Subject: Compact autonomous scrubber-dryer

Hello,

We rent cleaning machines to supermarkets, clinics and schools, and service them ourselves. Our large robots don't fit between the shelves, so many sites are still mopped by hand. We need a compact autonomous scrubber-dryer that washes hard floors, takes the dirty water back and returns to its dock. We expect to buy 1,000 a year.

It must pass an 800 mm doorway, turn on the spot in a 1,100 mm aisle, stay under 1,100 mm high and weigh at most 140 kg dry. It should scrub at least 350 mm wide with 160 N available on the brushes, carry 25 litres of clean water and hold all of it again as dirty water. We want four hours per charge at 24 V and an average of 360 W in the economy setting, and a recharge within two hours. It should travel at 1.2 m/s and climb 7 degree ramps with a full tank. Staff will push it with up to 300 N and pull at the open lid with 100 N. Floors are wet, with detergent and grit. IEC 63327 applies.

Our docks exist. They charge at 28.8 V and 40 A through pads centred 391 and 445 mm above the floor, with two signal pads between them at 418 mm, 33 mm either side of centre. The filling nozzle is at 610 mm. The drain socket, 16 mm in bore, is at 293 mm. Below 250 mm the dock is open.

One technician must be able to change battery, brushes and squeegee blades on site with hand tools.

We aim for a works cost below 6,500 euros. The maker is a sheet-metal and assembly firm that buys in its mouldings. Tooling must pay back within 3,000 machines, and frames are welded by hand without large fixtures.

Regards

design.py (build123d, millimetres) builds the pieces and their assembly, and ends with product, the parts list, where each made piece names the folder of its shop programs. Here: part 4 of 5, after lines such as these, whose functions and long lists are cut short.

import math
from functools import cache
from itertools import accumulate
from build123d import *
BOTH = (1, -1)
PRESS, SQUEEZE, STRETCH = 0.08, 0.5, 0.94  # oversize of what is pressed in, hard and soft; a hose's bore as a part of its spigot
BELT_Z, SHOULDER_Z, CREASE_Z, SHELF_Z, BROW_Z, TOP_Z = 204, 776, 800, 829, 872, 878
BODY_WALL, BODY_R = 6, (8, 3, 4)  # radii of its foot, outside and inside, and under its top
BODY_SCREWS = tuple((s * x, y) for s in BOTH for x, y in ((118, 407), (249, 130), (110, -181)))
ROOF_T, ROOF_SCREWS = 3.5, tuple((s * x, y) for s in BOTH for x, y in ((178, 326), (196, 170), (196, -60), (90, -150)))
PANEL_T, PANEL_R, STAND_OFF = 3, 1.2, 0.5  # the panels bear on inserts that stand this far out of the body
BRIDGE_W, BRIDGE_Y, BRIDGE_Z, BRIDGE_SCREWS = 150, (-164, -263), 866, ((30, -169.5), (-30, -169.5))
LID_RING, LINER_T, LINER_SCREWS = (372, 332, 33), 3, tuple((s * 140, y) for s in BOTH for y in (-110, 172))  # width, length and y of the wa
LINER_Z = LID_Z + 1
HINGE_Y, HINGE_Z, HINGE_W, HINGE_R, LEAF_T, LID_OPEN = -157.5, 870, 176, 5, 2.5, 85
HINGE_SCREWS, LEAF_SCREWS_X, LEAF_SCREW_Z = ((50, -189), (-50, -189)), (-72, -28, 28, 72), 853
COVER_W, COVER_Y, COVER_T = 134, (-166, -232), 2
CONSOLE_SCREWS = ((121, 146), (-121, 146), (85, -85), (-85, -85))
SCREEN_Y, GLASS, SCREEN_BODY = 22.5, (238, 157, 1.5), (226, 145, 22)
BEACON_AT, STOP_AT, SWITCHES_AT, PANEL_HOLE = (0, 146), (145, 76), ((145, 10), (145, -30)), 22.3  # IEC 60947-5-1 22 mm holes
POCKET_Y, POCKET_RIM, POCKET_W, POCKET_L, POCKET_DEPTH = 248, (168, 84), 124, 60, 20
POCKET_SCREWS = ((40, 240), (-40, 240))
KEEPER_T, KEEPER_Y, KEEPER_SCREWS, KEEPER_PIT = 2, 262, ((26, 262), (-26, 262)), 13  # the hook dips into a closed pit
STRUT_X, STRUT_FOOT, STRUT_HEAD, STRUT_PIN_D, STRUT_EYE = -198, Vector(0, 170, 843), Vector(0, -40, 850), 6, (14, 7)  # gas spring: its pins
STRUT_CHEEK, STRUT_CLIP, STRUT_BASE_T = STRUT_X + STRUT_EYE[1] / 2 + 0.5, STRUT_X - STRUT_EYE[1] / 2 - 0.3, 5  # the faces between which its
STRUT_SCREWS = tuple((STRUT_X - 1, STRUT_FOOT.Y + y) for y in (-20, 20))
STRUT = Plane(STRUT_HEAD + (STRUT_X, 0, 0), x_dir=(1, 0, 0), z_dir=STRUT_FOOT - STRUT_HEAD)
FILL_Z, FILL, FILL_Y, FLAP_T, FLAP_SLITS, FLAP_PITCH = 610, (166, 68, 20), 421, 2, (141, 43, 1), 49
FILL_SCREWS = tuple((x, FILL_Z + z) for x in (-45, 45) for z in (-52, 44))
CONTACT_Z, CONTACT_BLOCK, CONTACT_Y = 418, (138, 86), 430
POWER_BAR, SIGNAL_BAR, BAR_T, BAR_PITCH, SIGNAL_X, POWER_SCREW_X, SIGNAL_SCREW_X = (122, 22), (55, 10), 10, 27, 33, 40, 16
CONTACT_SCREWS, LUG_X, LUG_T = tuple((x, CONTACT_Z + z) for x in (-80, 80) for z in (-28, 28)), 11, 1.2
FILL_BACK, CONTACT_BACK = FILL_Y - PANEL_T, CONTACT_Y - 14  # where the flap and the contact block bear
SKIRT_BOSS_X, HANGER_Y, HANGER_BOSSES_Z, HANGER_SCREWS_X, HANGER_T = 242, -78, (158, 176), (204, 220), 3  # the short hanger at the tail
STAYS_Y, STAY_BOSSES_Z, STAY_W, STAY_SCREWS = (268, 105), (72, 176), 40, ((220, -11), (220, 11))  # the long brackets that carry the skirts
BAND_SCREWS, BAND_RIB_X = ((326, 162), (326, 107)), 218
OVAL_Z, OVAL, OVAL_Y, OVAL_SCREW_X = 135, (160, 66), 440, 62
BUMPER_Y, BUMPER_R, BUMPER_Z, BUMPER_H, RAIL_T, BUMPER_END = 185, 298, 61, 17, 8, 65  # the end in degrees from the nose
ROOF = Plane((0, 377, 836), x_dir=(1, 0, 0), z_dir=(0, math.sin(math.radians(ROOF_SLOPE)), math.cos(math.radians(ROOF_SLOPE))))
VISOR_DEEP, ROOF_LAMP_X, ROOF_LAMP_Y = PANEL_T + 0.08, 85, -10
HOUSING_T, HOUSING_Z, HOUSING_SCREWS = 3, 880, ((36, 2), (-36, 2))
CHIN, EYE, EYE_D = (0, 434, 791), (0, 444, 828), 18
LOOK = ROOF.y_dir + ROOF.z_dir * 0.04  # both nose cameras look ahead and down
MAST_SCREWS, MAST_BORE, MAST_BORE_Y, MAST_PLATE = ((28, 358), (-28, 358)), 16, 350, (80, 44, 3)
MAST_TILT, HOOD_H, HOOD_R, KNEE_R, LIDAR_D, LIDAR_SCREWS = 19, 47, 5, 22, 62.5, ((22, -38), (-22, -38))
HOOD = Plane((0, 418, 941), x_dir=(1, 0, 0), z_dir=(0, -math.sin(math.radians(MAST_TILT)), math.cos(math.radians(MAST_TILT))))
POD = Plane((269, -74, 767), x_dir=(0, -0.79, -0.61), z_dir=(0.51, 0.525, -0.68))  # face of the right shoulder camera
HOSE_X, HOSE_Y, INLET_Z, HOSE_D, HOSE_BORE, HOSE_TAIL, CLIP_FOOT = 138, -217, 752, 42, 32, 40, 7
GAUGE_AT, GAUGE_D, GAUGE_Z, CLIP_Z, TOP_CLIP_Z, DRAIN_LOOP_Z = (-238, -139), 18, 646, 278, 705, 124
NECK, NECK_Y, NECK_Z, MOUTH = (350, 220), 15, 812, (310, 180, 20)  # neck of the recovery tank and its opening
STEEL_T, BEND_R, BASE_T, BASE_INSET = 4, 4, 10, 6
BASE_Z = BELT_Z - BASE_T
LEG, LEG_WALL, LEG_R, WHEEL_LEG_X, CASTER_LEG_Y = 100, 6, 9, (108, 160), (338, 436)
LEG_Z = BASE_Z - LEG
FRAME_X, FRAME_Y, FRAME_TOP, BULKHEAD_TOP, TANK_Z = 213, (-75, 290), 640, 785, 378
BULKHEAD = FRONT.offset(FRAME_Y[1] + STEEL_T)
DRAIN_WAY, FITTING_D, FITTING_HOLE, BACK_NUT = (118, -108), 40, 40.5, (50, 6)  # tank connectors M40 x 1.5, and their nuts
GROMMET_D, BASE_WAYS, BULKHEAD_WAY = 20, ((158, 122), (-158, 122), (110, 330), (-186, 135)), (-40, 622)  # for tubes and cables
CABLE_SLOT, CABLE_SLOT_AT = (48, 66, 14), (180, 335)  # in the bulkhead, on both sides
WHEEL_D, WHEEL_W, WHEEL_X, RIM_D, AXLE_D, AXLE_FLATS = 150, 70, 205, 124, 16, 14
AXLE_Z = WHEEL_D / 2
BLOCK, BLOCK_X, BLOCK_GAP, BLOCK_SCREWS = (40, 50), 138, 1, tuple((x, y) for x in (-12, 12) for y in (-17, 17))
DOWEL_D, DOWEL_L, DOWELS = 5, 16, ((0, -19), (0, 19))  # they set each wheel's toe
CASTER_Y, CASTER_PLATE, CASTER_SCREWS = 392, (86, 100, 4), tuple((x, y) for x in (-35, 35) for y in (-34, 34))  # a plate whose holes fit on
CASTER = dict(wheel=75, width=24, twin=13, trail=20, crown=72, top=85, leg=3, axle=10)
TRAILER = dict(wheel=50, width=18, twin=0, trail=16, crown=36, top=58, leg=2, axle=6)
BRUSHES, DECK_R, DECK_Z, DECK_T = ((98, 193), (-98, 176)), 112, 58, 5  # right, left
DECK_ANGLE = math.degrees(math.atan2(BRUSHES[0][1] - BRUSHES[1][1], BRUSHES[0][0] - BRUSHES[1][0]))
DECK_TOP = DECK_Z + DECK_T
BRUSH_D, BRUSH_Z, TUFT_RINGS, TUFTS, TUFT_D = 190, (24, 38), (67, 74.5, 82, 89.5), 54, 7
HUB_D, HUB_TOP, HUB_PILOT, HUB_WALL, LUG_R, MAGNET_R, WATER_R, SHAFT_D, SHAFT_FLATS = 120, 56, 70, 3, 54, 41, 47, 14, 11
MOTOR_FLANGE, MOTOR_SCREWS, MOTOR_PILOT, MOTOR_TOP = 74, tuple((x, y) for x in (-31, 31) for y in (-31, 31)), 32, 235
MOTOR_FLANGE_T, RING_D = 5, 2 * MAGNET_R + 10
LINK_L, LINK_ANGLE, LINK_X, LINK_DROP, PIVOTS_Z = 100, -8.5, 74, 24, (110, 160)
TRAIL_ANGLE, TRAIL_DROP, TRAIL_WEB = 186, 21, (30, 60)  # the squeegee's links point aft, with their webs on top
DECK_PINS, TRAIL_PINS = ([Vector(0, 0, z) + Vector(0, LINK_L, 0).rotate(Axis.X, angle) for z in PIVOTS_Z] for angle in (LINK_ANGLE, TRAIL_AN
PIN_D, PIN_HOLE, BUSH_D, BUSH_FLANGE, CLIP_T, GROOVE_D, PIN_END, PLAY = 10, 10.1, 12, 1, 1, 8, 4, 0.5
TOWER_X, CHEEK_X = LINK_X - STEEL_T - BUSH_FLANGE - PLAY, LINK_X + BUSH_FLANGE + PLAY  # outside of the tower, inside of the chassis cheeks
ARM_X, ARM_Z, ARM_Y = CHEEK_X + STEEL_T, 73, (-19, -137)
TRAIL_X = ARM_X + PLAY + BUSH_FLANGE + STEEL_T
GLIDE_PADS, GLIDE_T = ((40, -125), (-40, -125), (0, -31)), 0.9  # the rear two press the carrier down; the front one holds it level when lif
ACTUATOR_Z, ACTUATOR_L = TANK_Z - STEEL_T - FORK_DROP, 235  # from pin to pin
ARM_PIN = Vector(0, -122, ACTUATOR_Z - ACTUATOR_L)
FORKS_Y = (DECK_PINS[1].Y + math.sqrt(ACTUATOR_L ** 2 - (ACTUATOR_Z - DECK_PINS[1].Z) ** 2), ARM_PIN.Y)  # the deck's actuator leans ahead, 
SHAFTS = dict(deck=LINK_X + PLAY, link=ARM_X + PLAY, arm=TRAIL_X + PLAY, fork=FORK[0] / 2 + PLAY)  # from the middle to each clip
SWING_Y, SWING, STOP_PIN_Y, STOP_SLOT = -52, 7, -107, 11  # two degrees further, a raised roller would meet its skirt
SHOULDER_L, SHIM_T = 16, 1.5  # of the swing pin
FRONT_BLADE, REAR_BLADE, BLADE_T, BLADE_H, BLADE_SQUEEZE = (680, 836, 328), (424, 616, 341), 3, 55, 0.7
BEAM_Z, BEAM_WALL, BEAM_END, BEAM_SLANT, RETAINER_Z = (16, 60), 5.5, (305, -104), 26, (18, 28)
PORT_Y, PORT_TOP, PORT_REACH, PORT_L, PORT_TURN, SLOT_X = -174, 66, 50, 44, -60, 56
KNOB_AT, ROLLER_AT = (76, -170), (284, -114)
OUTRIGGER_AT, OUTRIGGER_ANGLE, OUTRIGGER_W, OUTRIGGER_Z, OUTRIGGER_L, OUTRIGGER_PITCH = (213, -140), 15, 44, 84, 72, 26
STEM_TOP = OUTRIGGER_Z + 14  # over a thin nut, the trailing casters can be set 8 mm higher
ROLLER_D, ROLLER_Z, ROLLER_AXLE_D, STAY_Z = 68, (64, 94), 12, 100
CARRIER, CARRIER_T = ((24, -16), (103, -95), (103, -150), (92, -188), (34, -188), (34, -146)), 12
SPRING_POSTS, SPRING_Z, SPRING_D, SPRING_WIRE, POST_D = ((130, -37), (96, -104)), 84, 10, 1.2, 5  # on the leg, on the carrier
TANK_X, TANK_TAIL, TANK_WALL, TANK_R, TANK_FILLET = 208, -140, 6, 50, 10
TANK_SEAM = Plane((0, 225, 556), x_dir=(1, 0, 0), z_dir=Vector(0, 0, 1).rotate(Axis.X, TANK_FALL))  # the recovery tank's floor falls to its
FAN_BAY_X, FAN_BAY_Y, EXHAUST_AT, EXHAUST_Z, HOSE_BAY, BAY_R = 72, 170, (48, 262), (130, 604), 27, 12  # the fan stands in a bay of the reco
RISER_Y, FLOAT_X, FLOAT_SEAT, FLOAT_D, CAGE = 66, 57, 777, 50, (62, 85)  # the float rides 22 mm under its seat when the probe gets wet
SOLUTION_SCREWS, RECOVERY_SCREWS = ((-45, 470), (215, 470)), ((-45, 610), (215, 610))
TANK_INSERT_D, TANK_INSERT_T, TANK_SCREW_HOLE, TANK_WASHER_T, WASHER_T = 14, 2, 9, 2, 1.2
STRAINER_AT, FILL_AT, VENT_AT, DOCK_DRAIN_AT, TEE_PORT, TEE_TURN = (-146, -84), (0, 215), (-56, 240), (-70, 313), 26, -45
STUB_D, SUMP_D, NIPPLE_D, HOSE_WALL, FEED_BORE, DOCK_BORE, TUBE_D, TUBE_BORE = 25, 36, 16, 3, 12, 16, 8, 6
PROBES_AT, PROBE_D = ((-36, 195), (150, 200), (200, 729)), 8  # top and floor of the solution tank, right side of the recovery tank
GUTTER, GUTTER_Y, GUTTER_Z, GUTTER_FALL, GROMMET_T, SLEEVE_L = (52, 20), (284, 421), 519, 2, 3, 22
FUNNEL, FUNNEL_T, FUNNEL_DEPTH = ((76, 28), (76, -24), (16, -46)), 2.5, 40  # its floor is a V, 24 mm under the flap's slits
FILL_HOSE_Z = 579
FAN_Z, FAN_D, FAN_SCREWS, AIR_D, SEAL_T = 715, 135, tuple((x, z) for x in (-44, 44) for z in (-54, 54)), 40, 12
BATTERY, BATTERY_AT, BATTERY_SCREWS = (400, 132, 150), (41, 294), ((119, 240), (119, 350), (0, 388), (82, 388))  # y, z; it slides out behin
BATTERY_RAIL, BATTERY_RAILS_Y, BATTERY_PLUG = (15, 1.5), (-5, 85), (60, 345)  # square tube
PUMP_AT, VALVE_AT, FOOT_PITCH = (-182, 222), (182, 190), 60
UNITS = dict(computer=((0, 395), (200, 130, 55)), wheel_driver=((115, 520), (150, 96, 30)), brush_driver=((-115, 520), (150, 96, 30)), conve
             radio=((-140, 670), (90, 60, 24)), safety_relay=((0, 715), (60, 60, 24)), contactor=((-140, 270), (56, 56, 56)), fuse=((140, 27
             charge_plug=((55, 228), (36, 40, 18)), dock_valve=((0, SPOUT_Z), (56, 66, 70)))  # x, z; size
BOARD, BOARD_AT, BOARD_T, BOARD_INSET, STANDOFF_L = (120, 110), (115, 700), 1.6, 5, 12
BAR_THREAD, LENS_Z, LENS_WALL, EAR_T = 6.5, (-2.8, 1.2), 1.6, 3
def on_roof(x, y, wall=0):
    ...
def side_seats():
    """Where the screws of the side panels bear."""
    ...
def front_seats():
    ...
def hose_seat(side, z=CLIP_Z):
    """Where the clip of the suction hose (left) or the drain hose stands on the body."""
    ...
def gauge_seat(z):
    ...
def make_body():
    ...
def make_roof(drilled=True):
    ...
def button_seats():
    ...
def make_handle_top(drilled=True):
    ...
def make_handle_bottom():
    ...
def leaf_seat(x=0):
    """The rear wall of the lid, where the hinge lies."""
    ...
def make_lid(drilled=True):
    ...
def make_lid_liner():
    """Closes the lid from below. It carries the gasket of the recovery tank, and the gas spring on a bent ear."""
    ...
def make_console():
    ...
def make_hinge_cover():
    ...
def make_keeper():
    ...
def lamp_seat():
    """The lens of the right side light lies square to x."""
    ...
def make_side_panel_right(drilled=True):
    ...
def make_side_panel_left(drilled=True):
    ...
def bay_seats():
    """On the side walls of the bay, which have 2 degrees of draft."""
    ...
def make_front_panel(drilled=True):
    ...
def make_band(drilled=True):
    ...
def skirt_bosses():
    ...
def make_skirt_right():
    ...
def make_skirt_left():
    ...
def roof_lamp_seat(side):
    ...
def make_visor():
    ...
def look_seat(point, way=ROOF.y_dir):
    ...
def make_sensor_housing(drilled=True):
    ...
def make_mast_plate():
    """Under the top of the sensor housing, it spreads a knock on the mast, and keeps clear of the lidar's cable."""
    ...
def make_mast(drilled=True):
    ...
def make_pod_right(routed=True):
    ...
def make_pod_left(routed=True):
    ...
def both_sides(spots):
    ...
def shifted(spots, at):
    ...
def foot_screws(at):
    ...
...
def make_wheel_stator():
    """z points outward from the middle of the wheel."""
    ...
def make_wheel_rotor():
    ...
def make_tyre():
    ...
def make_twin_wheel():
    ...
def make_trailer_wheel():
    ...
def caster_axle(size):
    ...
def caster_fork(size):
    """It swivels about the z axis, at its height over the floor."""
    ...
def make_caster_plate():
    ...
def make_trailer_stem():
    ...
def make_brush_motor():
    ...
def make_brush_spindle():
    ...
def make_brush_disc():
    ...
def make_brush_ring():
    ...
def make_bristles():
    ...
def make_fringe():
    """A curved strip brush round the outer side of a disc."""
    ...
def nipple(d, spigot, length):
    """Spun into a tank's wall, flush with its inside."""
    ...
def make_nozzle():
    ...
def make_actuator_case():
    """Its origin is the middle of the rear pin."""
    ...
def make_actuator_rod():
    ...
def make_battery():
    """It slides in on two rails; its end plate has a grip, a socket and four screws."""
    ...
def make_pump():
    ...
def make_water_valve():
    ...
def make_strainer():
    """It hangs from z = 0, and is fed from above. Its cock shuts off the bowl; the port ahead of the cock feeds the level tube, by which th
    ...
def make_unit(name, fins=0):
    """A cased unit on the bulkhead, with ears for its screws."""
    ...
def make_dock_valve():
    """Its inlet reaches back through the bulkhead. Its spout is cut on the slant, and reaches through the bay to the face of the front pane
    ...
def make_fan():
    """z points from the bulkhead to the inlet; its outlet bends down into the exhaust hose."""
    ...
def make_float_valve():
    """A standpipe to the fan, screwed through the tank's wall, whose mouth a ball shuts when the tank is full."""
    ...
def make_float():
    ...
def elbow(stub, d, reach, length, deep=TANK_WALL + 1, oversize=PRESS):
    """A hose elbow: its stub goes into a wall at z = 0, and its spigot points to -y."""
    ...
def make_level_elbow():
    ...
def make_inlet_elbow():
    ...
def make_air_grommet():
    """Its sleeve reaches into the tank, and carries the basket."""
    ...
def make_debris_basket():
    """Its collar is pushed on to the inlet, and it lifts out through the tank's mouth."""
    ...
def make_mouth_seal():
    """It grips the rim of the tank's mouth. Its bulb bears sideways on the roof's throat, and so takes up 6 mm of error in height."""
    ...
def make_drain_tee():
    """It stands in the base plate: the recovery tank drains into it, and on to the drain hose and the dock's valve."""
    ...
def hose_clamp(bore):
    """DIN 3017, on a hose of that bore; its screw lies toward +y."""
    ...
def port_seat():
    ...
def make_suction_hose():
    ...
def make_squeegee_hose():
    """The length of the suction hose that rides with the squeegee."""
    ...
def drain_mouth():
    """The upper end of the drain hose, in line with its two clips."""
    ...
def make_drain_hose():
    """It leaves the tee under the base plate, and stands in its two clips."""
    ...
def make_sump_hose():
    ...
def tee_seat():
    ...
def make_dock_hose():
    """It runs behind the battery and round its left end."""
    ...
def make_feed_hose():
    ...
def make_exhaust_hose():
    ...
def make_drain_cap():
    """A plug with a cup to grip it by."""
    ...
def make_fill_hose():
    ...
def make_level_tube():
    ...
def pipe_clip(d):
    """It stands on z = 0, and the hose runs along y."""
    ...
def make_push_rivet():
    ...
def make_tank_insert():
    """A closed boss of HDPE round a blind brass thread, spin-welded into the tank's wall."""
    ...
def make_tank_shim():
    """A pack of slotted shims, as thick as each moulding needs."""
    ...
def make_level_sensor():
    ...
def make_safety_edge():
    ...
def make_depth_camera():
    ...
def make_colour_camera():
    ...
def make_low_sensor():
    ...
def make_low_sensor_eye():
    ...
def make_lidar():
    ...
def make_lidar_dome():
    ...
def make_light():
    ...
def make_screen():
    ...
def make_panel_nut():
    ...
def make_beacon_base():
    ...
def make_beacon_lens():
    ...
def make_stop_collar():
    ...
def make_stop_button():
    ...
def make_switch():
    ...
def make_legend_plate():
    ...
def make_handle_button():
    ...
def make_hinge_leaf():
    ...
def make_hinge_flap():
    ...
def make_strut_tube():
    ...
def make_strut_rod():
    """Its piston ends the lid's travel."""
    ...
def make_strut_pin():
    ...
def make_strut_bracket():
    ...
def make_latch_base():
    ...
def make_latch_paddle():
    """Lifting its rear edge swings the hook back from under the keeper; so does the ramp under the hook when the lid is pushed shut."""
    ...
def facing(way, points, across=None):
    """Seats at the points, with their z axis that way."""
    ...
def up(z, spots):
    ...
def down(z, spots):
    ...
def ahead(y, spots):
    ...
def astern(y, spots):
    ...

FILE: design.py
def outboard(x, points, way=1):
    """Seats on both sides of each point, which face outward or, with way -1, inward."""
    return [Plane((s * x, point.Y, point.Z), x_dir=(0, 0, 1), z_dir=(s * way, 0, 0)) for point in points for s in BOTH]


def left_of(plane):
    flip = lambda v: Vector(-v.X, v.Y, v.Z)
    return Plane(flip(plane.origin), x_dir=flip(plane.x_dir), z_dir=flip(plane.z_dir))


if __name__ == "__main__":
    UP, DOWN, FORE, AFT, RIGHT, LEFT = [0, 0, 1], [0, 0, -1], [0, 1, 0], [0, -1, 0], [1, 0, 0], [-1, 0, 0]
    HERE, HALF_TURN = Location(), Rot(0, 0, 180)
    pivots = [Vector(0, 0, z) for z in PIVOTS_Z]
    forks = [Vector(0, y, ACTUATOR_Z) for y in FORKS_Y]
    actuators = [Plane(fork, x_dir=way, z_dir=fork - pin) for fork, pin, way in zip(forks, (DECK_PINS[1], ARM_PIN), (RIGHT, LEFT))]
    shafts = dict(deck=DECK_PINS, link=[ARM_PIN], arm=pivots + TRAIL_PINS, fork=forks)
    wheels = [Plane((s * WHEEL_X, 0, AXLE_Z), x_dir=FORE, z_dir=(s, 0, 0)) for s in BOTH]
    brushes = [Pos(*at) for at in BRUSHES]
    trailers = [Pos(on_outrigger(s, 0, -OUTRIGGER_L, 0)) for s in BOTH]
    rollers = both_sides([ROLLER_AT])
    inner_feet, outer_feet = (both_sides([at]) for at in outrigger_feet())
    lamps = [lamp_seat(), left_of(lamp_seat()), *(roof_lamp_seat(s) for s in BOTH)]
    devices = [BEACON_AT, STOP_AT, *SWITCHES_AT]
    hose_seats = [hose_seat(-1), hose_seat(1), hose_seat(1, TOP_CLIP_Z)]
    panel_seats, tank_screws = side_seats() + front_seats(), tank_seats(SOLUTION_SCREWS) + tank_seats(RECOVERY_SCREWS)
    leaf_seats = [leaf_seat(x) for x in LEAF_SCREWS_X]
    lugs = astern(CONTACT_Y, [(0, CONTACT_Z + s * BAR_PITCH) for s in BOTH])
    bulkhead_y, pocket_z = BULKHEAD.origin.Y, TOP_Z - POCKET_DEPTH
    unit_at = {name: ahead(bulkhead_y, [at])[0] for name, (at, _) in UNITS.items()}
    board_at = ahead(FRAME_Y[1] + STANDOFF_L, [BOARD_AT])[0]
    inlet, standpipe, fill_seat = astern(TANK_TAIL, [(-HOSE_X, INLET_Z)])[0], air_seats()[1], on_seam(FILL_AT)

    # Standard parts: what they are, and their seats
    STANDARD = {
        "Axle screw": ("ISO4762 M6x45", down(2 * AXLE_Z - LEG_Z, both_sides(shifted(BLOCK_SCREWS, (BLOCK_X, 0))))),
        "Caster screw": ("ISO4762 M6x12", down(LEG_Z - CASTER_PLATE[2], shifted(CASTER_SCREWS, (0, CASTER_Y)))),
        "Dowel": (f"ISO2338 {DOWEL_D}x{DOWEL_L}", down(LEG_Z + LEG_WALL, both_sides(shifted(DOWELS, (BLOCK_X, 0))))),
        "Battery screw": ("ISO4762 M5x8", facing(RIGHT, [(FRAME_X + STEEL_T + EAR_T, *at) for at in BATTERY_SCREWS])),
        "Foot screw": ("ISO4762 M5x16", down(BASE_Z, foot_screws(PUMP_AT) + foot_screws(VALVE_AT))),
        "Strainer screw": ("ISO4762 M5x10", down(BASE_Z - EAR_T, strainer_screws())),
        "Fork screw": ("ISO10642 M4x12", up(TANK_Z, fork_screws())),
        "Motor screw": ("ISO4762 M5x10", up(DECK_TOP + MOTOR_FLANGE_T, [spot for at in BRUSHES for spot in shifted(MOTOR_SCREWS, at)])),
        "Hub screw": ("ISO4762 M6x16", down(BRUSH_Z[1] - 2, BRUSHES)),
        "Magnet": ("MAGNET 10x3", up(BRUSH_Z[1], [polar(MAGNET_R, angle, at) for at in BRUSHES for angle in range(0, 360, 90)])),
        "Fringe screw": ("TAPPING 4.2x16", up(DECK_TOP, fringe_screws())),
        "Stop screw": ("ISO4762 M6x10", up(BEAM_Z[1] + CARRIER_T, [(0, STOP_PIN_Y)])),
        "Retainer screw": ("ISO10642 M6x25", down(RETAINER_Z[0], retainer_screws())),
        "Outrigger screw": ("ISO4762 M6x16", up(BEAM_Z[1] + STEEL_T, inner_feet)),
        "Stay screw": ("ISO4762 M6x12", up(STAY_Z + STEEL_T, outer_feet)),
        "Tank screw": ("ISO7380 M5x16", [seat.offset(FRAME_X + STEEL_T + TANK_WASHER_T - TANK_X) for seat in tank_screws]),
        "Unit screw": ("ISO4762 M4x8", ahead(bulkhead_y + EAR_T, [spot for name, (at, _) in UNITS.items() for spot in shifted(unit_screws(name), at)])),
        "Fan screw": ("ISO4762 M5x12", ahead(bulkhead_y, shifted(FAN_SCREWS, (0, FAN_Z)))),
        "Standoff": (f"STANDOFF M3x{STANDOFF_L}", ahead(FRAME_Y[1], shifted(board_holes(), BOARD_AT))),
        "Board screw": ("ISO7380 M3x8", ahead(board_at.origin.Y + BOARD_T, shifted(board_holes(), BOARD_AT))),
        "Body insert": ("INSERT M5x6", down(BELT_Z, BODY_SCREWS)),
        "Body screw": ("ISO4762 M5x16", down(BASE_Z, BODY_SCREWS)),
        "Panel insert": ("INSERT M4x6", [seat.offset(-PANEL_T) for seat in panel_seats]),
        "Panel screw": ("ISO7380 M4x10", front_seats()),
        "Side screw": ("ISO10642 M4x10", [seat.offset(-0.1) for seat in side_seats()]),
        "Roof screw": ("TAPPING 4.2x19", down(CREASE_Z - BODY_WALL, ROOF_SCREWS)),
        "Bridge screw": ("TAPPING 4.2x16", down(SHELF_Z - ROOF_T, BRIDGE_SCREWS)),
        "Housing screw": ("TAPPING 4.2x19", facing(-ROOF.z_dir, [on_roof(x, y, VISOR_DEEP + ROOF_T + 0.15).origin for x, y in HOUSING_SCREWS])),
        "Mast screw": ("ISO4762 M5x16", down(HOUSING_Z - HOUSING_T - MAST_PLATE[2], MAST_SCREWS)),
        "Lidar screw": ("ISO4762 M4x12", facing(-HOOD.z_dir, [HOOD.from_local_coords((*at, -2.5)) for at in LIDAR_SCREWS])),
        "Strut screw": ("ISO4762 M5x10", down(SHELF_Z - ROOF_T - WASHER_T, STRUT_SCREWS)),
        "Keeper insert": ("INSERT M4x6", up(SHELF_Z, KEEPER_SCREWS)),
        "Keeper screw": ("ISO7380 M4x8", up(SHELF_Z + KEEPER_T, KEEPER_SCREWS)),
        "Hinge insert": ("INSERT M4x6", up(BRIDGE_Z, HINGE_SCREWS)),
        "Hinge screw": ("ISO7380 M4x10", up(BRIDGE_Z + LEAF_T + COVER_T, HINGE_SCREWS)),
        "Lid insert": ("INSERT M4x6", up(TOP_Z - PANEL_T, CONSOLE_SCREWS) + up(pocket_z, POCKET_SCREWS) + leaf_seats),
        "Lid screw": ("ISO7380 M4x8", up(TOP_Z - 1, CONSOLE_SCREWS) + up(pocket_z + 2, POCKET_SCREWS) + [seat.offset(LEAF_T) for seat in leaf_seats]),
        "Liner screw": ("TAPPING 4.2x13", down(LINER_Z, LINER_SCREWS)),
        "Funnel screw": ("TAPPING 4.2x13", astern(FILL_BACK - FLAP_T + 0.4 - FUNNEL_T, FILL_SCREWS)),
        "Block screw": ("TAPPING 4.2x13", astern(CONTACT_BACK - 3, CONTACT_SCREWS)),
        "Contact screw": ("ISO4762 M4x8", astern(CONTACT_Y - 3, shifted(bar_screws(), (0, CONTACT_Z)))),
        "Lug screw": ("ISO4762 M4x6", [seat.offset(LUG_T) for seat in lugs]),
        "Sensor screw": ("TAPPING 4.2x13", ahead(OVAL_Y + 2, both_sides([(OVAL_SCREW_X, OVAL_Z)]))),
        "Band screw": ("ISO4762 M5x10", outboard(BAND_RIB_X + 3, [Vector(0, *at) for at in BAND_SCREWS])),
        "Rail screw": ("ISO4762 M5x14", down(BUMPER_Z - RAIL_T / 2, rail_screws())),
        "Hanger screw": ("ISO4762 M5x10", down(BASE_Z - HANGER_T, hanger_screws())),
        "Skirt stay screw": ("ISO4762 M5x12", down(BASE_Z - STEEL_T, stay_screws())),
        "Skirt screw": ("TAPPING 4.2x13", [Plane((s * (SKIRT_BOSS_X - (HANGER_T if y == HANGER_Y else STEEL_T)), y, z), z_dir=(-s, 0, 0)) for s in BOTH for y, z in skirt_bosses()]),
        "Clip screw": ("TAPPING 4.2x13", [seat.offset(3) for seat in (*hose_seats, gauge_seat(CLIP_Z))]),
    }
    PLACES = {
        **{name: seats for name, (_, seats) in STANDARD.items()},
        "Wheel leg": [Pos(s * sum(WHEEL_LEG_X) / 2, 0, LEG_Z) * turn for s, turn in zip(BOTH, (HERE, HALF_TURN))],
        "Pivot cheek": [Pos(x) for x in (CHEEK_X, -CHEEK_X - STEEL_T)],
        "Frame side": [Pos(x) for x in (FRAME_X, -FRAME_X - STEEL_T)],
        "Battery rail": [Pos(0, y, BELT_Z) for y in BATTERY_RAILS_Y],
        "Band bracket": bracket_seats(),
        "Skirt hanger": [Pos(0, HANGER_Y) * turn for turn in (HERE, HALF_TURN)],
        "Skirt stay": [Pos(0, y) * turn for turn in (HERE, HALF_TURN) for y in STAYS_Y],
        "Base grommet": up(BELT_Z, BASE_WAYS), "Slot grommet": ahead(bulkhead_y, both_sides([CABLE_SLOT_AT])),
        "Axle block": [Pos(s * BLOCK_X, 0, AXLE_Z) * Rot(turn) for turn in (0, 180) for s in BOTH],
        "Wheel stator": wheels, "Wheel rotor": wheels, "Tyre": wheels,
        "Brush motor": brushes, "Brush spindle": brushes, "Brush hub": brushes, "Brush disc": brushes, "Brush ring": brushes, "Bristles": brushes,
        "Fringe": [place * Rot(0, 0, DECK_ANGLE + turn) for place, turn in zip(brushes, (0, 180))],
        "Nozzle": up(DECK_TOP, nozzles()), "Nipple": nipple_seats(),
        "Lift link": [Pos(pivot) * Rot(LINK_ANGLE) for pivot in pivots], "Trail link": [Pos(pivot) * Rot(TRAIL_ANGLE) for pivot in pivots],
        "Bush": [seat for pivot, pin in zip(pivots, DECK_PINS) for seat in outboard(LINK_X, [pivot]) + outboard(LINK_X - STEEL_T, [pin], -1)]
                + [seat for pivot, pin in zip(pivots, TRAIL_PINS) for seat in outboard(TRAIL_X - STEEL_T, [pivot, pin], -1)]
                + up(BEAM_Z[1] + CARRIER_T, [(0, SWING_Y)]) + down(BEAM_Z[1], [(0, SWING_Y)]),
        **{f"{kind.title()} shaft": facing(RIGHT, points) for kind, points in shafts.items()},
        "Clip": [seat for kind, points in shafts.items() for seat in outboard(SHAFTS[kind] + 0.05, points)],
        "Actuator fork": [Pos(fork) for fork in forks],
        "Actuator case": actuators, "Actuator rod": actuators, "Glide pad": down(ARM_Z, GLIDE_PADS),
        "Outrigger": [outrigger_seat(s) for s in BOTH],
        "Trailer stem": trailers, "Trailer fork": trailers,
        "Trailer wheel": facing(RIGHT, [place.position + caster_axle(TRAILER) for place in trailers]),
        "Star knob": [place * Pos(0, 0, OUTRIGGER_Z + STEEL_T) for place in trailers],
        "Trailer nut": [place * Pos(0, 0, OUTRIGGER_Z) * Rot(180) for place in trailers],
        "Clamp knob": up(BEAM_Z[1] + CARRIER_T, both_sides([KNOB_AT])),
        "Roller axle": up(0, rollers), "Roller": up(0, rollers), "Roller nut": up(STAY_Z + STEEL_T, rollers), "Dome nut": up(STAY_Z + STEEL_T + 6.8, rollers),
        "Stay post": up(BEAM_Z[1] + STEEL_T, outer_feet),
        "Roller stay": [Plane((*at, STAY_Z), x_dir=stay_way(s), z_dir=UP) for s, at in zip(BOTH, outer_feet)],
        "Spring post": down(LEG_Z, both_sides(SPRING_POSTS[:1])) + up(BEAM_Z[1] + CARRIER_T, both_sides(SPRING_POSTS[1:])),
        "Centring spring": [Plane(a, z_dir=b - a) for a, b in map(spring_ends, BOTH)],
        "Tank insert": tank_screws, "Tank shim": [seat.offset(TANK_INSERT_T) for seat in tank_screws], "Tank washer": [seat.offset(FRAME_X + STEEL_T - TANK_X) for seat in tank_screws],
        "Back nut": [Plane((*DRAIN_WAY, BASE_Z), x_dir=FORE, z_dir=DOWN), standpipe],
        "Hose clamp": [*down(BELT_Z + 60, [DRAIN_WAY]), Plane(sump_seat().offset(15).origin, x_dir=RIGHT, z_dir=sump_seat().z_dir), *down(EXHAUST_Z[1] - 11, [EXHAUST_AT]),
                       *ahead(FILL_BACK - FUNNEL_DEPTH - 18, [(FILL_AT[0], FILL_HOSE_Z)])],
        "Dock clamp": [tee_seat() * Location(Plane((-TEE_PORT - 13, 0, TEE_PORT), x_dir=FORE, z_dir=RIGHT)), *ahead(FRAME_Y[1] - 14, [DOCK_DRAIN_AT])],
        "Tube clamp": [*down(BELT_Z + 24, [STRAINER_AT]), *down(TANK_Z - 17, [STRAINER_AT]), Plane((STRAINER_AT[0] - 35, STRAINER_AT[1], BASE_Z - 16), x_dir=UP, z_dir=RIGHT)],
        "Level sensor": probe_seats(), "Probe grommet": probe_seats(),
        "Power contact": ahead(CONTACT_Y, [(0, CONTACT_Z + s * BAR_PITCH) for s in BOTH]),
        "Cable lug": lugs,
        "Signal contact": ahead(CONTACT_Y, both_sides([(SIGNAL_X, CONTACT_Z)])),
        "Lens": lamps, "Light": lamps,
        "Depth camera": [look_seat(CHIN, LOOK), POD, left_of(POD)],
        "Panel nut": down(TOP_Z - PANEL_T, devices),
        "Switch": up(TOP_Z + 0.8, SWITCHES_AT), "Legend plate": up(TOP_Z, SWITCHES_AT),
        "Handle button": button_seats(), "Push rivet": bay_seats(),
        "Hose clip": hose_seats,
        "Strut clip": facing(LEFT, [pin + (STRUT_CLIP - 0.025, 0, 0) for pin in (STRUT_FOOT, STRUT_HEAD)], UP),
        "Strut washer": down(SHELF_Z - ROOF_T, STRUT_SCREWS),
    }

    def fitted(name, part=None):
        """All copies of a piece in their places."""
        part = part or make_standard(STANDARD[name][0])
        return [place * part for place in PLACES[name]]

    assembly = Compound(children=[
        HERE * make_base_plate(),  # Base plate-1
        *fitted("Wheel leg", make_wheel_leg()),  # Wheel leg
        Pos(0, sum(CASTER_LEG_Y) / 2, LEG_Z) * Rot(0, 0, 90) * make_caster_leg(),  # Caster leg-1
        *fitted("Pivot cheek", make_pivot_cheek()),  # Pivot cheek
        *fitted("Frame side", make_frame_side()),  # Frame side
        HERE * make_shelf(),  # Shelf-1
        HERE * make_bulkhead(),  # Bulkhead-1
        Pos(0, bulkhead_y, GUTTER_Z) * Rot(GUTTER_FALL) * make_drip_shield(),  # Drip shield-1
        *fitted("Battery rail", make_battery_rail()),  # Battery rail
        *fitted("Band bracket", make_band_bracket()),  # Band bracket

        *fitted("Base grommet", round_grommet(GROMMET_D, GROMMET_D - 6, BASE_T)),  # Base grommet
        ahead(bulkhead_y, [BULKHEAD_WAY])[0] * round_grommet(GROMMET_D, GROMMET_D - 6, STEEL_T),  # Bulkhead grommet-1
        *fitted("Slot grommet", make_slot_grommet()),  # Slot grommet
        *fitted("Axle block", make_axle_block()),  # Axle block
        *fitted("Wheel stator", make_wheel_stator()),  # Wheel stator
        *fitted("Wheel rotor", make_wheel_rotor()),  # Wheel rotor
        *fitted("Tyre", make_tyre()),  # Tyre
        Pos(0, CASTER_Y) * make_caster_plate(),  # Caster plate-1
        Pos(0, CASTER_Y) * caster_fork(CASTER),  # Caster fork-1
        facing(RIGHT, [caster_axle(CASTER) + Vector(0, CASTER_Y)])[0] * make_twin_wheel(),  # Caster wheel-1
        HERE * make_deck_plate(),  # Deck plate-1
        HERE * make_deck_tower(),  # Deck tower-1
        *fitted("Brush motor", make_brush_motor()),  # Brush motor
        *fitted("Brush spindle", make_brush_spindle()),  # Brush spindle
        *fitted("Brush hub", make_brush_hub()),  # Brush hub
        *fitted("Brush disc", make_brush_disc()),  # Brush disc
        *fitted("Brush ring", make_brush_ring()),  # Brush ring
        *fitted("Bristles", make_bristles()),  # Bristles
        *fitted("Fringe", make_fringe()),  # Fringe
        *fitted("Nozzle", make_nozzle()),  # Nozzle
        *fitted("Lift link", make_lift_link()),  # Lift link
        *fitted("Trail link", make_trail_link()),  # Trail link
        *fitted("Bush", make_bush()),  # Bush
        *fitted("Deck shaft", make_shaft("deck")),  # Deck shaft
        *fitted("Link shaft", make_shaft("link")),  # Link shaft
        *fitted("Arm shaft", make_shaft("arm")),  # Arm shaft
        *fitted("Fork shaft", make_shaft("fork")),  # Fork shaft
        *fitted("Clip", e_clip(GROOVE_D, 16, CLIP_T)),  # Clip
        *fitted("Actuator fork", make_actuator_fork()),  # Actuator fork
        *fitted("Actuator case", make_actuator_case()),  # Actuator case
        *fitted("Actuator rod", make_actuator_rod()),  # Actuator rod
        HERE * make_squeegee_arm(),  # Squeegee arm-1
        *fitted("Glide pad", make_glide_pad()),  # Glide pad
        Pos(0, SWING_Y, ARM_Z) * make_swing_pin(),  # Swing pin-1
        Pos(0, SWING_Y, ARM_Z - SHOULDER_L) * washer(PIN_D + 0.1, 16, SHIM_T),  # Swing shim-1
        Pos(0, SWING_Y, ARM_Z + STEEL_T) * make_nut("lock"),  # Swing nut-1
        HERE * make_carrier(),  # Carrier-1
        *fitted("Spring post", make_spring_post()),  # Spring post
        *fitted("Centring spring", make_centring_spring()),  # Centring spring
        HERE * make_beam(),  # Beam-1
        HERE * make_front_blade(),  # Front blade-1
        HERE * make_rear_blade(),  # Rear blade-1
        HERE * make_squeegee_hose(),  # Squeegee hose-1
        port_seat() * elbow(STUB_D, HOSE_BORE, PORT_REACH, PORT_L, PORT_TOP - BLADE_H, SQUEEZE),  # Port elbow-1
        HERE * make_retainer(),  # Retainer-1
        *fitted("Clamp knob", make_clamp_knob()),  # Clamp knob
        *fitted("Outrigger", make_outrigger()),  # Outrigger
        *fitted("Trailer stem", make_trailer_stem()),  # Trailer stem
        *fitted("Trailer fork", caster_fork(TRAILER)),  # Trailer fork
        *fitted("Trailer wheel", make_trailer_wheel()),  # Trailer wheel
        *fitted("Trailer nut", make_nut("thin")),  # Trailer nut
        *fitted("Star knob", make_star_knob()),  # Star knob
        *fitted("Roller axle", make_roller_axle()),  # Roller axle
        *fitted("Roller", make_roller()),  # Roller
        *fitted("Stay post", make_stay_post()),  # Stay post
        *fitted("Roller stay", make_roller_stay()),  # Roller stay
        *fitted("Roller nut", make_nut("plain")),  # Roller nut
        *fitted("Dome nut", make_nut("dome")),  # Dome nut
        HERE * make_battery(),  # Battery-1
        Pos(*PUMP_AT, BELT_Z) * make_pump(),  # Pump-1
        Pos(*VALVE_AT, BELT_Z) * make_water_valve(),  # Water valve-1
        Pos(*STRAINER_AT, BASE_Z) * make_strainer(),  # Strainer-1
        unit_at["computer"] * make_unit("computer", 14),  # Computer-1
        unit_at["wheel_driver"] * make_unit("wheel_driver", 8),  # Wheel driver-1
        unit_at["brush_driver"] * make_unit("brush_driver", 8),  # Brush driver-1
        unit_at["converter"] * make_unit("converter", 5),  # Converter-1
        unit_at["radio"] * make_unit("radio"),  # Radio-1
        unit_at["safety_relay"] * make_unit("safety_relay"),  # Safety relay-1
        unit_at["charge_plug"] * make_unit("charge_plug"),  # Charge plug-1
        unit_at["contactor"] * make_unit("contactor"),  # Contactor-1
        unit_at["fuse"] * make_unit("fuse"),  # Fuse block-1
        unit_at["diode"] * make_unit("diode", 3),  # Charge diode-1
        unit_at["dock_valve"] * make_dock_valve(),  # Dock valve-1
        board_at * make_control_board(),  # Control board-1
        HERE * make_solution_tank(),  # Solution tank-1
        TANK_SEAM * make_recovery_tank(),  # Recovery tank-1
        *fitted("Tank insert", make_tank_insert()),  # Tank insert
        *fitted("Tank shim", make_tank_shim()),  # Tank shim
        *fitted("Tank washer", washer(5.3, 15, TANK_WASHER_T)),  # Tank washer
        *fitted("Nipple", nipple(NIPPLE_D, FEED_BORE, 26)),  # Nipple
        HERE * make_feed_hose(),  # Feed hose-1
        *fitted("Probe grommet", round_grommet(PROBE_D + 2 * GROMMET_T, PROBE_D - 2 * SQUEEZE, TANK_WALL)),  # Probe grommet
        inlet * make_air_grommet(),  # Air grommet-1
        inlet * make_debris_basket(),  # Debris basket-1
        Pos(0, NECK_Y, NECK_Z) * make_mouth_seal(),  # Mouth seal-1
        *fitted("Level sensor", make_level_sensor()),  # Level sensor
        fill_seat.location * HALF_TURN * elbow(HOSE_BORE, HOSE_BORE, FILL_HOSE_Z - fill_seat.origin.Z - 1, 46, TANK_WALL),  # Fill elbow-1
        HERE * make_fill_hose(),  # Fill hose-1
        sump_seat() * nipple(SUMP_D, HOSE_BORE, 27),  # Sump nipple-1
        HERE * make_sump_hose(),  # Sump hose-1
        tee_seat() * make_drain_tee(),  # Drain tee-1
        *fitted("Back nut", make_back_nut()),  # Back nut
        HERE * make_dock_hose(),  # Dock hose-1
        *fitted("Hose clamp", hose_clamp(HOSE_BORE)),  # Hose clamp
        *fitted("Dock clamp", hose_clamp(DOCK_BORE)),  # Dock clamp
        *fitted("Tube clamp", hose_clamp(FEED_BORE)),  # Tube clamp
        down(BASE_Z - BACK_NUT[1] - 15, [DRAIN_WAY])[0] * hose_clamp(HOSE_D - 2 * HOSE_WALL),  # Drain clamp-1
        standpipe.offset(-TANK_WALL - 2) * washer(FITTING_D, 56, 2),  # Pipe gasket-1
        HERE * make_float_valve(),  # Float valve-1
        Pos(FLOAT_X, RISER_Y, FLOAT_SEAT - CAGE[1] + FLOAT_D / 2) * make_float(),  # Float-1
        ahead(FAN_BAY_Y, [(0, FAN_Z)])[0] * make_fan_seal(),  # Fan seal-1
        astern(FRAME_Y[1], [(0, FAN_Z)])[0] * make_fan(),  # Fan-1
        HERE * make_exhaust_hose(),  # Exhaust hose-1
        HERE * make_body(),  # Body-1
        HERE * make_roof(),  # Roof-1
        HERE * make_visor(),  # Visor-1
        Pos(0, 0, SHELF_Z) * make_keeper(),  # Keeper-1
        HERE * make_sensor_housing(),  # Sensor housing-1
        HERE * make_mast(),  # Mast-1
        Pos(0, 0, HOUSING_Z - HOUSING_T - MAST_PLATE[2]) * make_mast_plate(),  # Mast plate-1
        HOOD * make_lidar(),  # Lidar-1
        HOOD * make_lidar_dome(),  # Lidar dome-1
        *fitted("Depth camera", make_depth_camera()),  # Depth camera
        look_seat(EYE, LOOK) * make_colour_camera(),  # Colour camera-1
        HERE * make_handle_top(),  # Handle top-1
        HERE * make_handle_bottom(),  # Handle bottom-1
        *fitted("Handle button", make_handle_button()),  # Handle button
        HERE * make_pod_right(),  # Pod right-1
        HERE * make_pod_left(),  # Pod left-1
        *fitted("Lens", make_lens()),  # Lens
        *fitted("Light", make_light()),  # Light
        HERE * make_side_panel_right(),  # Side panel right-1
        HERE * make_side_panel_left(),  # Side panel left-1
        HERE * make_front_panel(),  # Front panel-1
        *fitted("Push rivet", make_push_rivet()),  # Push rivet
        ahead(FILL_BACK - FLAP_T + 0.4, [(0, FILL_Z)])[0] * make_fill_flap(),  # Fill flap-1
        ahead(FILL_BACK - FLAP_T + 0.4, [(0, FILL_Z)])[0] * make_fill_funnel(),  # Fill funnel-1
        ahead(CONTACT_Y, [(0, CONTACT_Z)])[0] * make_contact_block(),  # Contact block-1
        *fitted("Power contact", make_power_contact()),  # Power contact
        *fitted("Signal contact", make_signal_contact()),  # Signal contact
        *fitted("Cable lug", make_cable_lug()),  # Cable lug
        HERE * make_band(),  # Band-1
        ahead(OVAL_Y, [(0, OVAL_Z)])[0] * make_low_sensor(),  # Low sensor-1
        ahead(OVAL_Y, [(0, OVAL_Z)])[0] * make_low_sensor_eye(),  # Low sensor eye-1
        HERE * make_bumper_rail(),  # Bumper rail-1
        HERE * make_safety_edge(),  # Safety edge-1
        HERE * make_skirt_right(),  # Skirt right-1
        HERE * make_skirt_left(),  # Skirt left-1
        *fitted("Skirt hanger", make_skirt_hanger()),  # Skirt hanger
        *fitted("Skirt stay", make_skirt_stay()),  # Skirt stay
        HERE * make_inlet_elbow(),  # Inlet elbow-1
        HERE * make_suction_hose(),  # Suction hose-1
        HERE * make_drain_hose(),  # Drain hose-1
        drain_mouth() * make_drain_cap(),  # Drain cap-1
        *fitted("Hose clip", pipe_clip(HOSE_D)),  # Hose clip
        HERE * make_level_tube(),  # Level tube-1
        gauge_seat(GAUGE_Z) * make_level_elbow(),  # Level elbow-1
        gauge_seat(CLIP_Z) * pipe_clip(GAUGE_D),  # Tube clip-1
        HERE * make_lid(),  # Lid-1
        Pos(0, 0, LINER_Z) * make_lid_liner(),  # Lid liner-1
        Pos(0, NECK_Y, LINER_Z - SEAL_T) * make_lid_gasket(),  # Lid gasket-1
        HERE * make_console(),  # Console-1
        Pos(0, SCREEN_Y, TOP_Z) * make_screen(),  # Screen-1
        Pos(*BEACON_AT, TOP_Z) * make_beacon_base(),  # Beacon base-1
        Pos(*BEACON_AT, TOP_Z) * make_beacon_lens(),  # Beacon lens-1
        Pos(*STOP_AT, TOP_Z) * make_stop_collar(),  # Stop collar-1
        Pos(*STOP_AT, TOP_Z) * make_stop_button(),  # Stop button-1
        *fitted("Legend plate", make_legend_plate()),  # Legend plate
        *fitted("Switch", make_switch()),  # Switch
        *fitted("Panel nut", make_panel_nut()),  # Panel nut
        HERE * make_hinge_leaf(),  # Hinge leaf-1
        HERE * make_hinge_flap(),  # Hinge flap-1
        Pos(0, 0, BRIDGE_Z + LEAF_T) * make_hinge_cover(),  # Hinge cover-1
        STRUT * make_strut_tube(),  # Strut tube-1
        STRUT * make_strut_rod(),  # Strut rod-1
        HERE * make_strut_pin(),  # Strut pin-1
        HERE * make_strut_bracket(),  # Strut bracket-1
        *fitted("Strut clip", e_clip(5, 11, 0.7)),  # Strut clip
        *fitted("Strut washer", washer(5.3, 15, WASHER_T)),  # Strut washer
        HERE * make_latch_base(),  # Latch base-1
        HERE * make_latch_paddle(),  # Latch paddle-1
        *fitted("Axle screw"),  # Axle screw
        *fitted("Dowel"),  # Dowel
        *fitted("Caster screw"),  # Caster screw
        *fitted("Battery screw"),  # Battery screw
        *fitted("Foot screw"),  # Foot screw
        *fitted("Strainer screw"),  # Strainer screw
        *fitted("Fork screw"),  # Fork screw
        *fitted("Motor screw"),  # Motor screw
        *fitted("Hub screw"),  # Hub screw
        *fitted("Magnet"),  # Magnet
        *fitted("Fringe screw"),  # Fringe screw
        *fitted("Stop screw"),  # Stop screw
        *fitted("Retainer screw"),  # Retainer screw
        *fitted("Outrigger screw"),  # Outrigger screw
        *fitted("Stay screw"),  # Stay screw
        *fitted("Tank screw"),  # Tank screw
        *fitted("Unit screw"),  # Unit screw
        *fitted("Fan screw"),  # Fan screw
        *fitted("Standoff"),  # Standoff
        *fitted("Board screw"),  # Board screw
        *fitted("Body insert"),  # Body insert
        *fitted("Body screw"),  # Body screw
        *fitted("Panel insert"),  # Panel insert
        *fitted("Panel screw"),  # Panel screw
        *fitted("Side screw"),  # Side screw
        *fitted("Roof screw"),  # Roof screw
        *fitted("Bridge screw"),  # Bridge screw
        *fitted("Housing screw"),  # Housing screw
        *fitted("Mast screw"),  # Mast screw
        *fitted("Lidar screw"),  # Lidar screw
        *fitted("Strut screw"),  # Strut screw
        *fitted("Keeper insert"),  # Keeper insert
        *fitted("Keeper screw"),  # Keeper screw
        *fitted("Hinge insert"),  # Hinge insert
        *fitted("Hinge screw"),  # Hinge screw
        *fitted("Lid insert"),  # Lid insert
        *fitted("Lid screw"),  # Lid screw
        *fitted("Liner screw"),  # Liner screw
        *fitted("Funnel screw"),  # Funnel screw
        *fitted("Block screw"),  # Block screw
        *fitted("Contact screw"),  # Contact screw
        *fitted("Lug screw"),  # Lug screw
        *fitted("Sensor screw"),  # Sensor screw
        *fitted("Band screw"),  # Band screw
        *fitted("Rail screw"),  # Rail screw
        *fitted("Hanger screw"),  # Hanger screw
        *fitted("Skirt stay screw"),  # Skirt stay screw
        *fitted("Skirt screw"),  # Skirt screw
        *fitted("Clip screw"),  # Clip screw
    ])

    def every(*names):
        """The copies of the pieces named; a name with a number is that one copy."""
        return [copy for name in names for copy in ([name] if name[-1].isdigit() else [f"{name}-{k + 1}" for k in range(len(PLACES.get(name, [HERE])))])]

    def some(name, first, last):
        return [f"{name}-{k}" for k in range(first, last + 1)]

    def xyz(vector):
        return [round(v, 4) + 0 for v in Vector(vector)]

    def put(way, travel, *names):
        return [{"put": every(*names), "from": xyz(way), "travel": travel}]

    def driven(*names, travel=30, axis=lambda seat: seat.z_dir):
        """Steps for copies that go in along their own axes."""
        ways = {}
        for copy in every(*names):
            name, number = copy.rsplit("-", 1)
            place = PLACES[name][int(number) - 1]
            ways.setdefault(tuple(xyz(axis(place if isinstance(place, Plane) else Plane(place)))), []).append(copy)
        return [{"put": copies, "from": list(way), "travel": travel} for way, copies in ways.items()]

    def first(*names):
        return [{"put": every(*names)}]

    def group(name, way, travel, *steps):
        """What is built aside, and the step that brings it in; without a travel, way is a path."""
        return [{"group": name, "steps": [step for part in steps for step in part]}, {"put": [f"@{name}"], **({"from": xyz(way), "travel": travel} if travel else {"path": way})}]

    def threaded(*names):
        return [{"put": [copy], "in_place": "threaded"} for copy in every(*names)]

    def slid(hose, *clamps):
        """Clamps that are slid along their hose to their place."""
        return [{"put": [copy], "along": every(hose)[0]} for copy in every(*clamps)]

    def clipped(shaft, clips):
        return put(RIGHT, 200, shaft) + put(DOWN, 16, *some("Clip", clips, clips + 1))

    def joined(kind, host, *names):
        return [[copy, every(host)[0], kind] for copy in every(*names)]

    def paired(kind, names, hosts):
        return [[copy, host, kind] for copy, host in zip(every(*names), every(*hosts), strict=True)]

    def thread(d, start, end, at=(0, 0), male=False, pitch=None):
        return {"male": male, "d": d, "pitch": pitch or {4: 0.7, 5: 0.8, 6: 1, 8: 1.25}[d], "from": [*at, start], "to": [*at, end]}

    def made(material, finish, *names, **more):
        return {name: {"folder": name.lower().replace(" ", "_"), "material": material, "finish": finish, **more} for name in names}

    def bought(what, finish, grams, material=None, **more):
        return {"bought": what, "finish": finish, "grams": grams, **({"material": material} if material else {}), **more}

    def joint(name, on, at, axis, span=None, kind="hinge", moves=None, **more):
        return {"name": name, "type": kind, "on": on, "moves": moves or name, "at": xyz(at), "axis": axis, **({"range": span} if span else {}), **more}

    SIDES = (("right", 1), ("left", 2))
    BLACK, GREY, CHASSIS, RED, YELLOW = "#262628 plastic", "#63666a paint", "#2b2b2d paint", "#e8401c plastic", "#f2d21f plastic"
    HUB_MOTOR = "brushless hub motor 150 mm, 24 V 200 W, with two sealed bearings, 1024-line encoder and holding brake with release lever"
    GEAR_MOTOR = "planetary gear motor 24 V 150 W, 11:1, 270 rpm, with sealed output bearings"
    ACTUATOR = "linear actuator 24 V 20 W, 250 N, 38 mm, self-locking to 1500 N, with end switches, potentiometer and a sprung rod end"
    TWIN_CASTER, SMALL_CASTER = "twin-wheel plate caster 75 mm, polyurethane", "stem caster 50 mm, M8"
    BRUSH, LIDAR, STOP = "disc brush 190 mm, with polypropylene tufts and a steel ring for magnets", "hemispherical lidar, 96 beams, 12 V 8 W, Ethernet", "emergency stop 22 mm, two break contacts, turn to release"
    BEACON, HINGE, LATCH = "LED beacon 50 mm, 24 V 2 W", "torque hinge 176 mm, 4 N m", "paddle latch, sprung"
    GAS_SPRING = "gas spring 15/6 with eyes, 120 mm, 60 N"
    SENSOR, FLOAT = "low obstacle and dock sensor, 5 V 1 W", "float shut-off valve 40 mm with mist filter"
    M22 = dict(threads=[thread(22, 0, -14, male=True, pitch=1.5)])
    feet = dict(threads=[thread(5, 0, 10, at) for at in foot_screws((0, 0))])

    pieces = {
        **made("mild steel S235", CHASSIS, "Base plate", "Wheel leg", "Caster leg", "Pivot cheek", "Frame side", "Shelf", "Bulkhead", "Drip shield", "Battery rail", "Band bracket", "Deck plate", "Deck tower", "Lift link",
               "Trail link", "Squeegee arm", "Bumper rail", "Hinge cover"),
        **made("stainless steel 304", "stainless steel", "Skirt hanger", "Skirt stay", "Outrigger", "Roller stay", "Keeper", "Mast plate", "Centring spring"),
        **made("stainless steel 303", "stainless steel", "Deck shaft", "Link shaft", "Arm shaft", "Fork shaft", "Roller axle"),
        **made("aluminium 6061-T6", "aluminium", "Axle block", "Actuator fork"),
        **made("aluminium 5052-H32", "aluminium", "Retainer"),
        **made("aluminium 5052-H32", CHASSIS, "Lid liner"),
        **made("aluminium A356", "#3a3a3c paint", "Carrier", "Beam"),
        **made("aluminium A356", CHASSIS, "Mast"),
        **made("copper", "nickel", "Power contact", "Signal contact"),
        **made("HDPE", BLACK, "Body"),
        **made("HDPE", "#d9dcd6 plastic", "Solution tank", "Recovery tank"),
        **made("ABS", BLACK, "Roof", "Lid", "Handle top", "Handle bottom", "Pod right", "Pod left", "Sensor housing", "Band", "Skirt right", "Skirt left", "Fill funnel"),
        **made("ABS", "#38383a plastic", "Console"),
        **made("ABS", "#141416 plastic", "Visor"),
        **made("ABS", GREY, "Side panel right", "Side panel left", "Front panel"),
        **made("PA6-GF30", BLACK, "Brush hub"),
        **made("PA6-GF30 V0", BLACK, "Contact block"),
        **made("PC", "#1cc4f0 plastic", "Lens"),
        **made("acetal (POM)", "#a9adb0 plastic", "Roller"),
        **made("rubber NR", "#e8401c rubber", "Front blade", "Rear blade"),
        **made("rubber EPDM", "#4a4c4e rubber", "Fill flap"),
        **made("foam", "black foam", "Lid gasket", "Fan seal"),
        **made("FR4", "green", "Control board"),
        # Screws are of blackened stainless steel; the machine screws have a locking patch.
        **{name: {"bought": what, **({"finish": "blackened steel", "material": "stainless steel 304"} if "screw" in name else {})} for name, (what, _) in STANDARD.items()},
        **{name: {"bought": what, "material": "stainless steel 304"} for name, what in (("Clip", f"DIN6799 {GROOVE_D}"), ("Strut clip", "DIN6799 5"), ("Swing nut", "ISO7040 M8"), ("Roller nut", "ISO4032 M8"),
                                                                                        ("Trailer nut", "ISO4035 M8"), ("Dome nut", "DIN1587 M8"))},
        "Swing shim": bought("shim ring DIN 988, 10 x 16 x 1.5", "stainless steel", 1.5, "stainless steel 304"),
        "Strut washer": bought("large washer ISO 7093, 5 mm", "stainless steel", 1.5, "stainless steel 304"),
        "Tank washer": bought("thick washer DIN 7349, 5 mm", "stainless steel", 2.4, "stainless steel 304"),
        **{name: bought(f"worm-drive hose clamp DIN 3017, {size} mm", "stainless steel", grams, "stainless steel 304")
           for name, size, grams in (("Tube clamp", "12-22", 11), ("Dock clamp", "16-27", 12), ("Hose clamp", "25-40", 15), ("Drain clamp", "30-45", 16))},
        **{name: bought(f"push-in grommet {size}", "black rubber", grams, "rubber EPDM") for name, size, grams in (("Base grommet", "20 x 14 for 10 mm", 3), ("Bulkhead grommet", "20 x 14 for 4 mm", 2), ("Slot grommet", "48 x 66 for 4 mm", 6),
                                                                                                                 ("Probe grommet", "14 for an 8 mm stem", 2), ("Air grommet", "46 for 40 mm pipe, with sleeve", 14))},
        "Wheel stator": bought(HUB_MOTOR, "steel", 2600), "Wheel rotor": bought(HUB_MOTOR, "#3a3a3c paint", 1700), "Tyre": bought(HUB_MOTOR, "#454547 rubber", 420, "rubber"),
        "Caster plate": bought(TWIN_CASTER, CHASSIS, 480), "Caster fork": bought(TWIN_CASTER, CHASSIS, 380), "Caster wheel": bought(TWIN_CASTER, RED, 260),
        "Trailer stem": bought(SMALL_CASTER, "zinc steel", 70, threads=[thread(8, 72, STEM_TOP, male=True)]),
        "Trailer fork": bought(SMALL_CASTER, "zinc steel", 60), "Trailer wheel": bought(SMALL_CASTER, "#8c8e90 plastic", 35),
        "Brush motor": bought(GEAR_MOTOR, CHASSIS, 3300), "Brush spindle": bought(GEAR_MOTOR, "steel", 140, threads=[thread(6, BRUSH_Z[1] + 1, BRUSH_Z[1] + 17)]),
        "Brush disc": bought(BRUSH, "#3a3a3c plastic", 340, "PP"), "Brush ring": bought(BRUSH, "zinc steel", 33, "mild steel S235"), "Bristles": bought(BRUSH, "#eeeeea plastic", 110, "PP"),
        "Fringe": bought("strip brush, two rows, curved to R106", BLACK, 110, "PP"),
        "Actuator case": bought(ACTUATOR, CHASSIS, 950), "Actuator rod": bought(ACTUATOR, "zinc steel", 170),
        "Bush": bought("flanged polymer plain bearing 10 x 12 x 5", "#55585a plastic", 1, "acetal (POM)"),
        "Glide pad": bought("press-in glide pad 18 mm", "#55585a plastic", 1, "acetal (POM)"),
        "Swing pin": bought("shoulder screw ISO 7379, 10 x 16, M8", "stainless steel", 25, "stainless steel 304", threads=[thread(8, 0, 13, male=True)]),
        "Spring post": bought("spring anchor M5", "stainless steel", 6, "stainless steel 304", threads=[thread(5, 0, -7, male=True)]),
        "Stay post": bought("hexagon spacer M6 x 36, male and female", "stainless steel", 24, "stainless steel 304", threads=[thread(6, 0, -14, male=True), thread(6, 36, 24)]),
        "Star knob": bought("star knob 34 mm, M8 bush", BLACK, 18, "PA6", threads=[thread(8, 0, 18)]),
        "Clamp knob": bought("star knob 34 mm, M8 x 25 stud", BLACK, 26, "PA6", threads=[thread(8, 0, -25, male=True)]),
        "Battery": bought("slide-in LiFePO4 battery 24 V 60 Ah with management board, thermistor, plug and remote on-off input", "#30343a paint", 15000),
        "Pump": bought("diaphragm pump 24 V 15 W, 1.5 l/min", BLACK, 520, **feet), "Water valve": bought("solenoid valve 24 V 5 W, normally shut, with two outlets", BLACK, 190, **feet),
        "Strainer": bought("bowl strainer 12 mm with shut-off cock and gauge port", BLACK, 110, "PP"),
        "Fan": bought("brushless bypass suction blower 24 V 300 W, 8 kPa, with tangential outlet", "#55585a paint", 1950, threads=[thread(5, 0, 8, at) for at in FAN_SCREWS]),
        "Float valve": bought(FLOAT, BLACK, 150, "PP", threads=[{**thread(FITTING_D, 0, 0, male=True, pitch=1.5), "from": xyz(standpipe.offset(BACK_NUT[1] + 1).origin), "to": xyz(standpipe.offset(-3).origin)}]),
        "Float": bought(FLOAT, "white plastic", 35, "PP"), "Pipe gasket": bought("flat gasket 40 x 56 x 2", "black rubber", 3, "rubber EPDM"),
        "Drain tee": bought("tank connector M40 with tee, for hoses of 32, 32 and 16 mm", BLACK, 55, "PP", threads=[thread(FITTING_D, -BASE_T - BACK_NUT[1] - 2, -4, male=True, pitch=1.5)]),
        "Back nut": bought("back nut M40 x 1.5", BLACK, 6, "PP", threads=[thread(FITTING_D, 0, BACK_NUT[1], pitch=1.5)]),
        "Debris basket": bought("debris basket 0.5 l, 2 mm mesh", BLACK, 60, "PP"), "Mouth seal": bought("edge seal with side bulb for a 6 mm wall, joined to a ring", "black rubber", 80, "rubber EPDM"),
        "Computer": bought("fanless computer 100 TOPS, 12 V 40 W, with inertial sensor", "aluminium", 1700),
        "Wheel driver": bought("two-channel servo driver 24 V, 2 x 15 A, 30 A peak, RS-485, with safe torque off, brake outputs and a brake release input", CHASSIS, 480),
        "Brush driver": bought("three-channel motor driver 24 V, 3 x 20 A, RS-485", CHASSIS, 480),
        "Converter": bought("DC-DC converter 24 V to 12 V 10 A", "aluminium", 190), "Radio": bought("4G, Wi-Fi and LoRa modem 12 V 5 W", CHASSIS, 160),
        "Contactor": bought("contactor 24 V 100 A, coil 3 W, with mirror contact and precharge resistor", BLACK, 300),
        "Fuse block": bought("fuse block, 80 A main, 50 A charge, 10 A and 5 A fuses, with minus bar", BLACK, 110),
        "Safety relay": bought("safety relay 24 V 2 W, for a two-channel stop button and an 8k2 safety edge, with monitored reset", YELLOW, 150),
        "Charge plug": bought("two-pole keyed plug and socket, 50 A", "#8c8e90 plastic", 60),
        "Charge diode": bought("ideal diode 36 V 60 A", "aluminium", 70), "Cable lug": bought("ring lug 8 mm2, M4, bent square", "tin", 4, "copper"),
        "Dock valve": bought("motor ball valve DN12, 24 V 5 W, two wires, self-closing without power, with spout", BLACK, 380),
        "Tank insert": bought("closed spin-weld boss with blind brass thread M5", "#d9dcd6 plastic", 6, "HDPE", threads=[thread(5, TANK_INSERT_T, -8)]),
        "Tank shim": bought("pack of slotted shims, 20 x 24 x 3", BLACK, 1.5, "PA6"),
        "Push rivet": bought("push rivet 4 mm for a 3 mm wall", BLACK, 0.2, "PA6"),
        "Level sensor": bought("level probe 5 V 0.1 W", BLACK, 15),
        "Nozzle": bought("hose barb M5 for 6 mm tube", "brass", 5, "brass", threads=[thread(5, 0, -DECK_T, male=True)]),
        "Nipple": bought("spin-weld nipple for 12 mm hose", BLACK, 4, "HDPE"), "Sump nipple": bought("spin-weld nipple for 32 mm hose", BLACK, 9, "HDPE"),
        "Port elbow": bought("soft suction elbow 25 x 32 mm", BLACK, 35, "TPU"), "Fill elbow": bought("spin-weld elbow 32 mm with a light non-return flap", BLACK, 20, "HDPE"),
        "Inlet elbow": bought("suction elbow 40 x 32 mm", "#1c1c1e plastic", 70, "PP"), "Level elbow": bought("spin-weld elbow 14 x 12 mm", BLACK, 5, "HDPE"),
        **{name: bought(what, "black rubber", grams, "rubber EPDM") for name, what, grams in (("Fill hose", "hose 32 x 38 mm", 55), ("Sump hose", "hose 32 x 38 mm, 295 long", 115), ("Feed hose", "hose 12 x 18 mm", 30),
                                                                                             ("Exhaust hose", "foam-lined silencer hose 32 mm", 130))},
        "Dock hose": bought("spiral-reinforced hose 16 x 22 mm, bends to R35", "black rubber", 150, "TPU"),
